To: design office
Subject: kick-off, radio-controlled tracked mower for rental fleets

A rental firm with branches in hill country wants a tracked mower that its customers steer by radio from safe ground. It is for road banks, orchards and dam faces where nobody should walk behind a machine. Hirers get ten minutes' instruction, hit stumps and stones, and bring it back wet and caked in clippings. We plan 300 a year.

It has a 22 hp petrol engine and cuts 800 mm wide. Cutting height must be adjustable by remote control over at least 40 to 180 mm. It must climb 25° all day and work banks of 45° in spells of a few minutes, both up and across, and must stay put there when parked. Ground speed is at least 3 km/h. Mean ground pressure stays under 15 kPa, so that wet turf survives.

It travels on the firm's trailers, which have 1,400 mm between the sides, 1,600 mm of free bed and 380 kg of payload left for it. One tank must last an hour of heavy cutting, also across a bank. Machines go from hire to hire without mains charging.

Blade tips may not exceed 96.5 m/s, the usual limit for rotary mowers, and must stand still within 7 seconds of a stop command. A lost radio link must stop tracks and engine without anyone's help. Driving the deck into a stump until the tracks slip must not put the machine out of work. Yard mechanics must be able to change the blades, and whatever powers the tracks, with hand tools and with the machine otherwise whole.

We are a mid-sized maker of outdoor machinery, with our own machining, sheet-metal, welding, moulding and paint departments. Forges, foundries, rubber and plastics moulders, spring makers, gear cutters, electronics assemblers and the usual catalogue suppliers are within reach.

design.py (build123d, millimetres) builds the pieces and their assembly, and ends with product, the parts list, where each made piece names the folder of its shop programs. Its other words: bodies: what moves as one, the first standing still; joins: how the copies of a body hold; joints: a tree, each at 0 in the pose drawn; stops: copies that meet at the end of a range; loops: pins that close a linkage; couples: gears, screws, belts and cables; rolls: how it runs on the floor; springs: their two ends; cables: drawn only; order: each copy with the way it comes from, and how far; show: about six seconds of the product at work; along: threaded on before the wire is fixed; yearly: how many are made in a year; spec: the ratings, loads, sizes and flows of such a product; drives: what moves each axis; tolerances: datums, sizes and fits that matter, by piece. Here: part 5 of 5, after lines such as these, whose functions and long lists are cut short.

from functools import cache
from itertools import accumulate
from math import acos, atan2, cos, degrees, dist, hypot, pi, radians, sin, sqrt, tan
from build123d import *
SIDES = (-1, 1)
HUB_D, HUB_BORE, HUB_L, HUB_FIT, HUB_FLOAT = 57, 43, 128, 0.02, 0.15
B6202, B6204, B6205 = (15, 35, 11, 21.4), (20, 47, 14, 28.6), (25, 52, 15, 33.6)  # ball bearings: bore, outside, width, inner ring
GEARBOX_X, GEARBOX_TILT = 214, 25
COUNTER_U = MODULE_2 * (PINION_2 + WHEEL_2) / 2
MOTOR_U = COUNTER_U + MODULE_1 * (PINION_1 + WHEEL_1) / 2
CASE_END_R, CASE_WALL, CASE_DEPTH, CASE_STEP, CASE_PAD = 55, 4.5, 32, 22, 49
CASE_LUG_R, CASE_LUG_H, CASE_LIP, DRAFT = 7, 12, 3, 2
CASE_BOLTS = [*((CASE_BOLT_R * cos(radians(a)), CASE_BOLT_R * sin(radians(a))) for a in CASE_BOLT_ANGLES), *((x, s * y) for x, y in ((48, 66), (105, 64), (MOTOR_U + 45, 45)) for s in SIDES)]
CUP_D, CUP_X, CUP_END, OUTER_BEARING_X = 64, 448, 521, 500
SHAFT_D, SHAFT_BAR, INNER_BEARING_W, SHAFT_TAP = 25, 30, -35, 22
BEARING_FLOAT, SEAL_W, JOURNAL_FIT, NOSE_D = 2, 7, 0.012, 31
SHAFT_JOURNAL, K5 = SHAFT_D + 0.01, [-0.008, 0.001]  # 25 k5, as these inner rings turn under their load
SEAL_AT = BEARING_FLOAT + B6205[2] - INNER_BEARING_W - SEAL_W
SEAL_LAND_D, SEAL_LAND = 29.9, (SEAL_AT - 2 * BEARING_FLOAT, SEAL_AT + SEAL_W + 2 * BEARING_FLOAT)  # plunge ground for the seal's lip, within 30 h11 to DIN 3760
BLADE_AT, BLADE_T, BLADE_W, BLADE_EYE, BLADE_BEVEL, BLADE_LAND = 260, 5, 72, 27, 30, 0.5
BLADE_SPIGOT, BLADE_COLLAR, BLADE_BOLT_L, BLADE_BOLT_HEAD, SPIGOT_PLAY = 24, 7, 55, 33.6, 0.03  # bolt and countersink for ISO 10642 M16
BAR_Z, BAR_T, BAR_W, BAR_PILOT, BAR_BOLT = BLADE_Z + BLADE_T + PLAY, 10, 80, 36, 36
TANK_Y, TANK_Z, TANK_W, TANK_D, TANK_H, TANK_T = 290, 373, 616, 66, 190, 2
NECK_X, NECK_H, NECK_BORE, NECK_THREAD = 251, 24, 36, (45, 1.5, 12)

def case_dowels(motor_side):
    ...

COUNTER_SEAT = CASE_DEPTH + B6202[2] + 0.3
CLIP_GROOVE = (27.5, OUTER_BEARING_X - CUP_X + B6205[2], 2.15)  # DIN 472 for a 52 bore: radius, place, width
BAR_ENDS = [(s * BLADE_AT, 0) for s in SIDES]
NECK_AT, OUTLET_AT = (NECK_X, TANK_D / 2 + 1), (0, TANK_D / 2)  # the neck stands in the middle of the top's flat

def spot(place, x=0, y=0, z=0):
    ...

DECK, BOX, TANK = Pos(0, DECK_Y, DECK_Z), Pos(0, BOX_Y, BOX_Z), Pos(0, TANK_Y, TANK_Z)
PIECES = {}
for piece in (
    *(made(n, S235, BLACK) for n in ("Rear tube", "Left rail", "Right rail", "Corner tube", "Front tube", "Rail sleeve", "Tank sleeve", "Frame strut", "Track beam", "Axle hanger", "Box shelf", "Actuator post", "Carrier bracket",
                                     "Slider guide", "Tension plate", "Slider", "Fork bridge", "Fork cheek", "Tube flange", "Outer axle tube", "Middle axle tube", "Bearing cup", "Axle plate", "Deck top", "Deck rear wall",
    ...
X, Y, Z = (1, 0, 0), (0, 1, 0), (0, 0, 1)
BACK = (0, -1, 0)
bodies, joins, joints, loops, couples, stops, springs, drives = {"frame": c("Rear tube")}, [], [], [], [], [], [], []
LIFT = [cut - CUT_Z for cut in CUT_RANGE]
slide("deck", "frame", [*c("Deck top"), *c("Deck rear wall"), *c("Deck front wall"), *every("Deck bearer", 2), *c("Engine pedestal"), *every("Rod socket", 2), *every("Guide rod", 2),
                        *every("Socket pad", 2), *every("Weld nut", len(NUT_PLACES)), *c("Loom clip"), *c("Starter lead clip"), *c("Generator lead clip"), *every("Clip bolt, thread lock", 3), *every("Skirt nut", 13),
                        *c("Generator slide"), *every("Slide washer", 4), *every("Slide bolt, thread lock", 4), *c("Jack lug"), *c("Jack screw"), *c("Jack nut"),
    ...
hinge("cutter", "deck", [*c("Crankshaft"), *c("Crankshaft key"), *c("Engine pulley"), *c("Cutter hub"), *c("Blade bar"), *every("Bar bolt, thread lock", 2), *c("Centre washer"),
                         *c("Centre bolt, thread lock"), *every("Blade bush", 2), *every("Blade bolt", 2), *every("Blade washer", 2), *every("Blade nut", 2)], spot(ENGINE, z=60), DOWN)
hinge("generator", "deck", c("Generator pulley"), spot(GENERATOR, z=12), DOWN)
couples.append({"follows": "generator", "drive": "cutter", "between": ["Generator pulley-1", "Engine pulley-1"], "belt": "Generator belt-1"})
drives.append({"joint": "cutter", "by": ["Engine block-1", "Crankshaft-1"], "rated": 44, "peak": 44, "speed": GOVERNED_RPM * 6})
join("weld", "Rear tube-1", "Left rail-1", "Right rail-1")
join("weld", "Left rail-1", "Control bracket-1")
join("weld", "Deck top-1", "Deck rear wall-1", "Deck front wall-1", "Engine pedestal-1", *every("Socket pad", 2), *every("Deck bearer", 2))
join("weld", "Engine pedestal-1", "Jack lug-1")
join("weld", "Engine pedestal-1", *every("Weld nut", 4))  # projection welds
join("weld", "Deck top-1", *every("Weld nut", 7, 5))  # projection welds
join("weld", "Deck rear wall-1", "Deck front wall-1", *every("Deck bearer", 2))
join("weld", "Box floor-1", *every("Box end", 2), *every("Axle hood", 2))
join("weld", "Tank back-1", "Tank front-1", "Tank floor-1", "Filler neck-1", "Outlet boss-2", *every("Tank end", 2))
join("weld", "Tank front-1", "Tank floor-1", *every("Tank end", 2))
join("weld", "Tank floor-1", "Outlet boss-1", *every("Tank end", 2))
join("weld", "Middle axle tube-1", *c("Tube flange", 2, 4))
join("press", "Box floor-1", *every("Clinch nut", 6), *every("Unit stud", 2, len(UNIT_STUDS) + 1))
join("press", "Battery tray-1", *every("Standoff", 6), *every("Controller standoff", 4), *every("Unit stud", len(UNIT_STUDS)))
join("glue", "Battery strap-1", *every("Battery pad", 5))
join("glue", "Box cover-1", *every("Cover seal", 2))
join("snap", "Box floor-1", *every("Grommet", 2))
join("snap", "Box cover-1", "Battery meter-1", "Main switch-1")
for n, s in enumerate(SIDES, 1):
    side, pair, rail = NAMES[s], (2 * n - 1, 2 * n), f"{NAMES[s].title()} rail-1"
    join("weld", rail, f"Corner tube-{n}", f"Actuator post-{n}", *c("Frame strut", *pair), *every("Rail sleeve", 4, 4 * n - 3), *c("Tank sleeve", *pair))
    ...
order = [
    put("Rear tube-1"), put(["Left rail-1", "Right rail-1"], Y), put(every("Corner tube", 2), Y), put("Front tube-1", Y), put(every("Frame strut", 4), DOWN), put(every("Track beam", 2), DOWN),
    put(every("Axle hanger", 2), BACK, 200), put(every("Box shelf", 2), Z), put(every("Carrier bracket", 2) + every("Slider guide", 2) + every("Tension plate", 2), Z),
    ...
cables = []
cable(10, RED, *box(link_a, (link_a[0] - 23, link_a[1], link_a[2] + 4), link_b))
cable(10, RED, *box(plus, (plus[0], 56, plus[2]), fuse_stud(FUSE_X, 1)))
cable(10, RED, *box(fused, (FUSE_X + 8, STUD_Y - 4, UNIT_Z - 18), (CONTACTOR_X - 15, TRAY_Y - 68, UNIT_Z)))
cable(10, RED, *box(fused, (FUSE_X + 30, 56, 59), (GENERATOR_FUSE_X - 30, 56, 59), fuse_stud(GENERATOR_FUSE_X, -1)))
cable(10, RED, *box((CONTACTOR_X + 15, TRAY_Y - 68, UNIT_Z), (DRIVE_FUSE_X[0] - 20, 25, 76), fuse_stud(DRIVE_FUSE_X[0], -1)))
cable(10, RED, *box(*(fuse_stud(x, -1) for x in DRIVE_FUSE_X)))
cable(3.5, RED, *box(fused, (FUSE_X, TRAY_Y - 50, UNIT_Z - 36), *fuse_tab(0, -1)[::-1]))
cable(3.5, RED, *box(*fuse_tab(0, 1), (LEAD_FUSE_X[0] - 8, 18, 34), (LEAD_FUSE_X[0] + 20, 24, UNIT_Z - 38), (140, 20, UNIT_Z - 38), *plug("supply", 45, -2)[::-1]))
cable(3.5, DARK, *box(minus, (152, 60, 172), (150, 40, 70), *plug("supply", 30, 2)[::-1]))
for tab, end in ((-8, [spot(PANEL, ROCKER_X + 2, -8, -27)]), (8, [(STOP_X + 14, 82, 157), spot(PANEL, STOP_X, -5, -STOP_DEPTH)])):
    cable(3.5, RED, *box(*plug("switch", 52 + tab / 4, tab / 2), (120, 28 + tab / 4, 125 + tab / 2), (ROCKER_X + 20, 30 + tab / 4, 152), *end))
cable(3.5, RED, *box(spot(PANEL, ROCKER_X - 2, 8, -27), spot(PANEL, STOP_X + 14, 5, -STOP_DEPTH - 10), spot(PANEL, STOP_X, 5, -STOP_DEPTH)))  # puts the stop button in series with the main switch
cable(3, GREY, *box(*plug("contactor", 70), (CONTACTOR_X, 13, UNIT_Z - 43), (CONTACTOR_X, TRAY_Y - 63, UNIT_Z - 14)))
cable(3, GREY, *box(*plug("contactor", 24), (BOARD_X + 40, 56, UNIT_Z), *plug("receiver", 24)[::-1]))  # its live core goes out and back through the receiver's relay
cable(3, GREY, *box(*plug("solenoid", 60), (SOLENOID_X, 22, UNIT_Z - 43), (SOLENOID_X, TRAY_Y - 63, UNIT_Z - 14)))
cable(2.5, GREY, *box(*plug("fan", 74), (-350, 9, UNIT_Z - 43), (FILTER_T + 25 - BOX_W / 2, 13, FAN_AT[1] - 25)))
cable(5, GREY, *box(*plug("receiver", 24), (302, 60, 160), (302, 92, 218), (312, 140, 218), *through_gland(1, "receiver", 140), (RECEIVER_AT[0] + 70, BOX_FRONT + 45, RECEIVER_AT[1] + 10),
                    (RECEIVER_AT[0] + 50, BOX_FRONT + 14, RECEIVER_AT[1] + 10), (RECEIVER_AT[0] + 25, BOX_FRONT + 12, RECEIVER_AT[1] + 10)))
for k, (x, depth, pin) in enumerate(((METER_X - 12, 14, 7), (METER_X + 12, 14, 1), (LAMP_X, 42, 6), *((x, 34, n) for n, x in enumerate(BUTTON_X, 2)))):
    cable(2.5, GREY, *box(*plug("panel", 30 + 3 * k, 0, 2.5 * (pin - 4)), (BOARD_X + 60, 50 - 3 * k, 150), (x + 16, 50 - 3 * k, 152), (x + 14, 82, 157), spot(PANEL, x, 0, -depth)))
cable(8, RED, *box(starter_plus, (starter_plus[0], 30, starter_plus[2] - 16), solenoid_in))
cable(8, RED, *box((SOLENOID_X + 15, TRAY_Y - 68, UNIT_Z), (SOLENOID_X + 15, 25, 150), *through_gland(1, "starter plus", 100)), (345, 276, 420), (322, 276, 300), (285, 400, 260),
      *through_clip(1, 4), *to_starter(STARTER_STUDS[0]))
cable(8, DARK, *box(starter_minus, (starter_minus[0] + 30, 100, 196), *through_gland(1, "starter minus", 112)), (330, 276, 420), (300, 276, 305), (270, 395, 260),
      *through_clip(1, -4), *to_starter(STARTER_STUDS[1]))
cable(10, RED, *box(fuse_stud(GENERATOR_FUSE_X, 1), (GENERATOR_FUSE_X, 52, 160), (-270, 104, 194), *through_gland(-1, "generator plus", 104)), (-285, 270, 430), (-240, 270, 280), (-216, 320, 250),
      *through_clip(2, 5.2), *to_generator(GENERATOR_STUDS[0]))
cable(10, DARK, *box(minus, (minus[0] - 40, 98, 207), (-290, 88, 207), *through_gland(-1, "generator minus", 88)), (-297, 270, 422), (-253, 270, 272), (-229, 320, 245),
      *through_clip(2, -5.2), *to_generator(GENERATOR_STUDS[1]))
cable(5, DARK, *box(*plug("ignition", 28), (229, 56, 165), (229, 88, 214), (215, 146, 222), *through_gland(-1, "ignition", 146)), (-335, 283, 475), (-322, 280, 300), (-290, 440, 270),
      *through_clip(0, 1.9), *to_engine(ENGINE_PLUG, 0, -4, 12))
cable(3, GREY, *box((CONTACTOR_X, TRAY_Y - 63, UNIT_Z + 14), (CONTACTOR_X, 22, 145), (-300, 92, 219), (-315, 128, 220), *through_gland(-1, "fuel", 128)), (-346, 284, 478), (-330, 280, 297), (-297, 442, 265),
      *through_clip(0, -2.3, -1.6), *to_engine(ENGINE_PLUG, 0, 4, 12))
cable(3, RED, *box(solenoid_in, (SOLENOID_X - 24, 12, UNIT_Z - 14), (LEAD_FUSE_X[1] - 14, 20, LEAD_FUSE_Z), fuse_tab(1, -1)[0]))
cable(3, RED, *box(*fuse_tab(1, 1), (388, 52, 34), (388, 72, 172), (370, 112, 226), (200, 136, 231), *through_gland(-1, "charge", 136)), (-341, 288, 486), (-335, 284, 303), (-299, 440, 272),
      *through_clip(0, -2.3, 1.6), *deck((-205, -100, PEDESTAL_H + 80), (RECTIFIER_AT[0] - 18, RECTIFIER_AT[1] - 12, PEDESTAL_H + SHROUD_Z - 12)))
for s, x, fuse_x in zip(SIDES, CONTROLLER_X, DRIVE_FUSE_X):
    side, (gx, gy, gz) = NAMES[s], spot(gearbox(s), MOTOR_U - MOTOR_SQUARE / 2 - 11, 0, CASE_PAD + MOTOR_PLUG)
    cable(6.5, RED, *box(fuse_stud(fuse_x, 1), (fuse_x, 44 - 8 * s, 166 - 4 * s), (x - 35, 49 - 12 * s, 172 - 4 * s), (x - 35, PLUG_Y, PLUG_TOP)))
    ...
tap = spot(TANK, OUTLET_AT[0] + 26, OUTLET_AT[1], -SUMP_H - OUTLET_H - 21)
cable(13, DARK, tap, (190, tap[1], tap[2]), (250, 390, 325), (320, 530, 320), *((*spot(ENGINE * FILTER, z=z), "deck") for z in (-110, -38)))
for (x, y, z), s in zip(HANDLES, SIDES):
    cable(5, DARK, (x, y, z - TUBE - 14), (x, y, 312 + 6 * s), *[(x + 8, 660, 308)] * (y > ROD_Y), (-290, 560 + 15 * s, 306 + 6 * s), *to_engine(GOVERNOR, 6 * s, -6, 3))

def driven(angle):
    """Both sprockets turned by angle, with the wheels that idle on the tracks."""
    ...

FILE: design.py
product = {
    "name": "Remote-controlled tracked lawn mower",
    "yearly": 300,
    "pieces": PIECES, "bodies": bodies, "joins": joins, "joints": joints, "loops": loops, "couples": couples, "stops": stops, "springs": springs, "drives": drives, "cables": cables, "order": order,
    "rolls": {"along": Y, "wheels": [["left wheel 1", "Wheel dish-2"], ["right wheel 1", "Wheel dish-14"]], "driven_by": "left wheel 1"},
    "show": [{"move": {"cutter": 720, "deck": LIFT[0] + 20}, "seconds": 1.5}, {"move": {"cutter": 2520, **driven(540)}, "seconds": 3, "steady": True},
             {"move": {"cutter": 3240, "deck": LIFT[1] - 10}, "seconds": 2}],
    "tolerances": {name: {"general": "ISO 2768-mK", "datums": [[CASE_BOLTS[0][0], CASE_BOLTS[0][1] + 5, 0], [COUNTER_U, 0, COUNTER_SEAT - 5]],
                          "features": [*({"at": [x, y, CASE_LUG_H / 2], "size": "H7", "position": 0.03} for x, y in case_dowels(motor_side)), {"at": [COUNTER_U, 0, COUNTER_SEAT - 5], "size": "H7"},
                                       {"at": [0, 0, SEAL_AT + 3], "size": "H7", "position": 0.08}, *[{"at": [MOTOR_U, 0, CASE_PAD - 6], "size": "H7", "position": 0.08}] * motor_side]}
                   for name, motor_side in (("Gear housing", True), ("Gear housing cover", False))}
    | {"Half shaft": {"general": "ISO 2768-mK", "features": [*({"at": [-SHAFT_JOURNAL / 2, 0, z], "size": K5} for z in (INNER_BEARING_W - 7, OUTER_BEARING_X - GEARBOX_X + 7)),
                                                             {"at": [-SEAL_LAND_D / 2, 0, sum(SEAL_LAND) / 2], "size": "js9"}]}}
    | {name: {"general": "ISO 2768-mK", "features": [{"at": point, "size": size} for point in points]} for name, size, points in (
        ("Wheel hub", "JS7", [[0, 0, s * (HUB_L / 2 - 7)] for s in SIDES]),
        ("Wheel axle", "h7", [[B6204[0] / 2, 0, s * (HUB_L / 2 - 7)] for s in SIDES]),
        ("Bearing cup", "H7", [[0, 0, CLIP_GROOVE[1] - 7]]),
        ("Countershaft", "js5", [[(B6202[0] + JOURNAL_FIT) / 2, 0, s * (CASE_DEPTH + 5)] for s in SIDES]),
        ("Blade bar", "H7", [[x, y, BAR_T / 2] for x, y in ((0, 0), *BAR_ENDS)]),
        ("Blade bush", "h7", [[(BLADE_SPIGOT - SPIGOT_PLAY) / 2, 0, BLADE_T + BAR_T / 2]]),
        ("Cutter hub", "h7", [[-(BAR_PILOT - SPIGOT_PLAY) / 2, 0, -BAR_T / 2]]))},
    "spec": {"grams": 310000,
             "size": [1260, 1406, None], "volts": 24, "watts": 2000, "use": "vehicle, outdoor",
             "loads": [{"on": "Wheel hub-6", "newtons": 4600, "way": BACK},  # both runs of the track, in reverse at peak torque
                       {"on": "Deck front wall-1", "newtons": 2600, "way": BACK},  # the deck against a stump, with the tracks slipping
                       {"joint": "left sprocket", "newton_metres": 198}, {"joint": "left actuator", "newtons": 2500}],
             "flows": [{"of": "petrol", "in": spot(TANK, *NECK_AT, TANK_H + NECK_H / 2), "out": [tap[0] - 2, tap[1], tap[2]], "bore": 4}]},
}
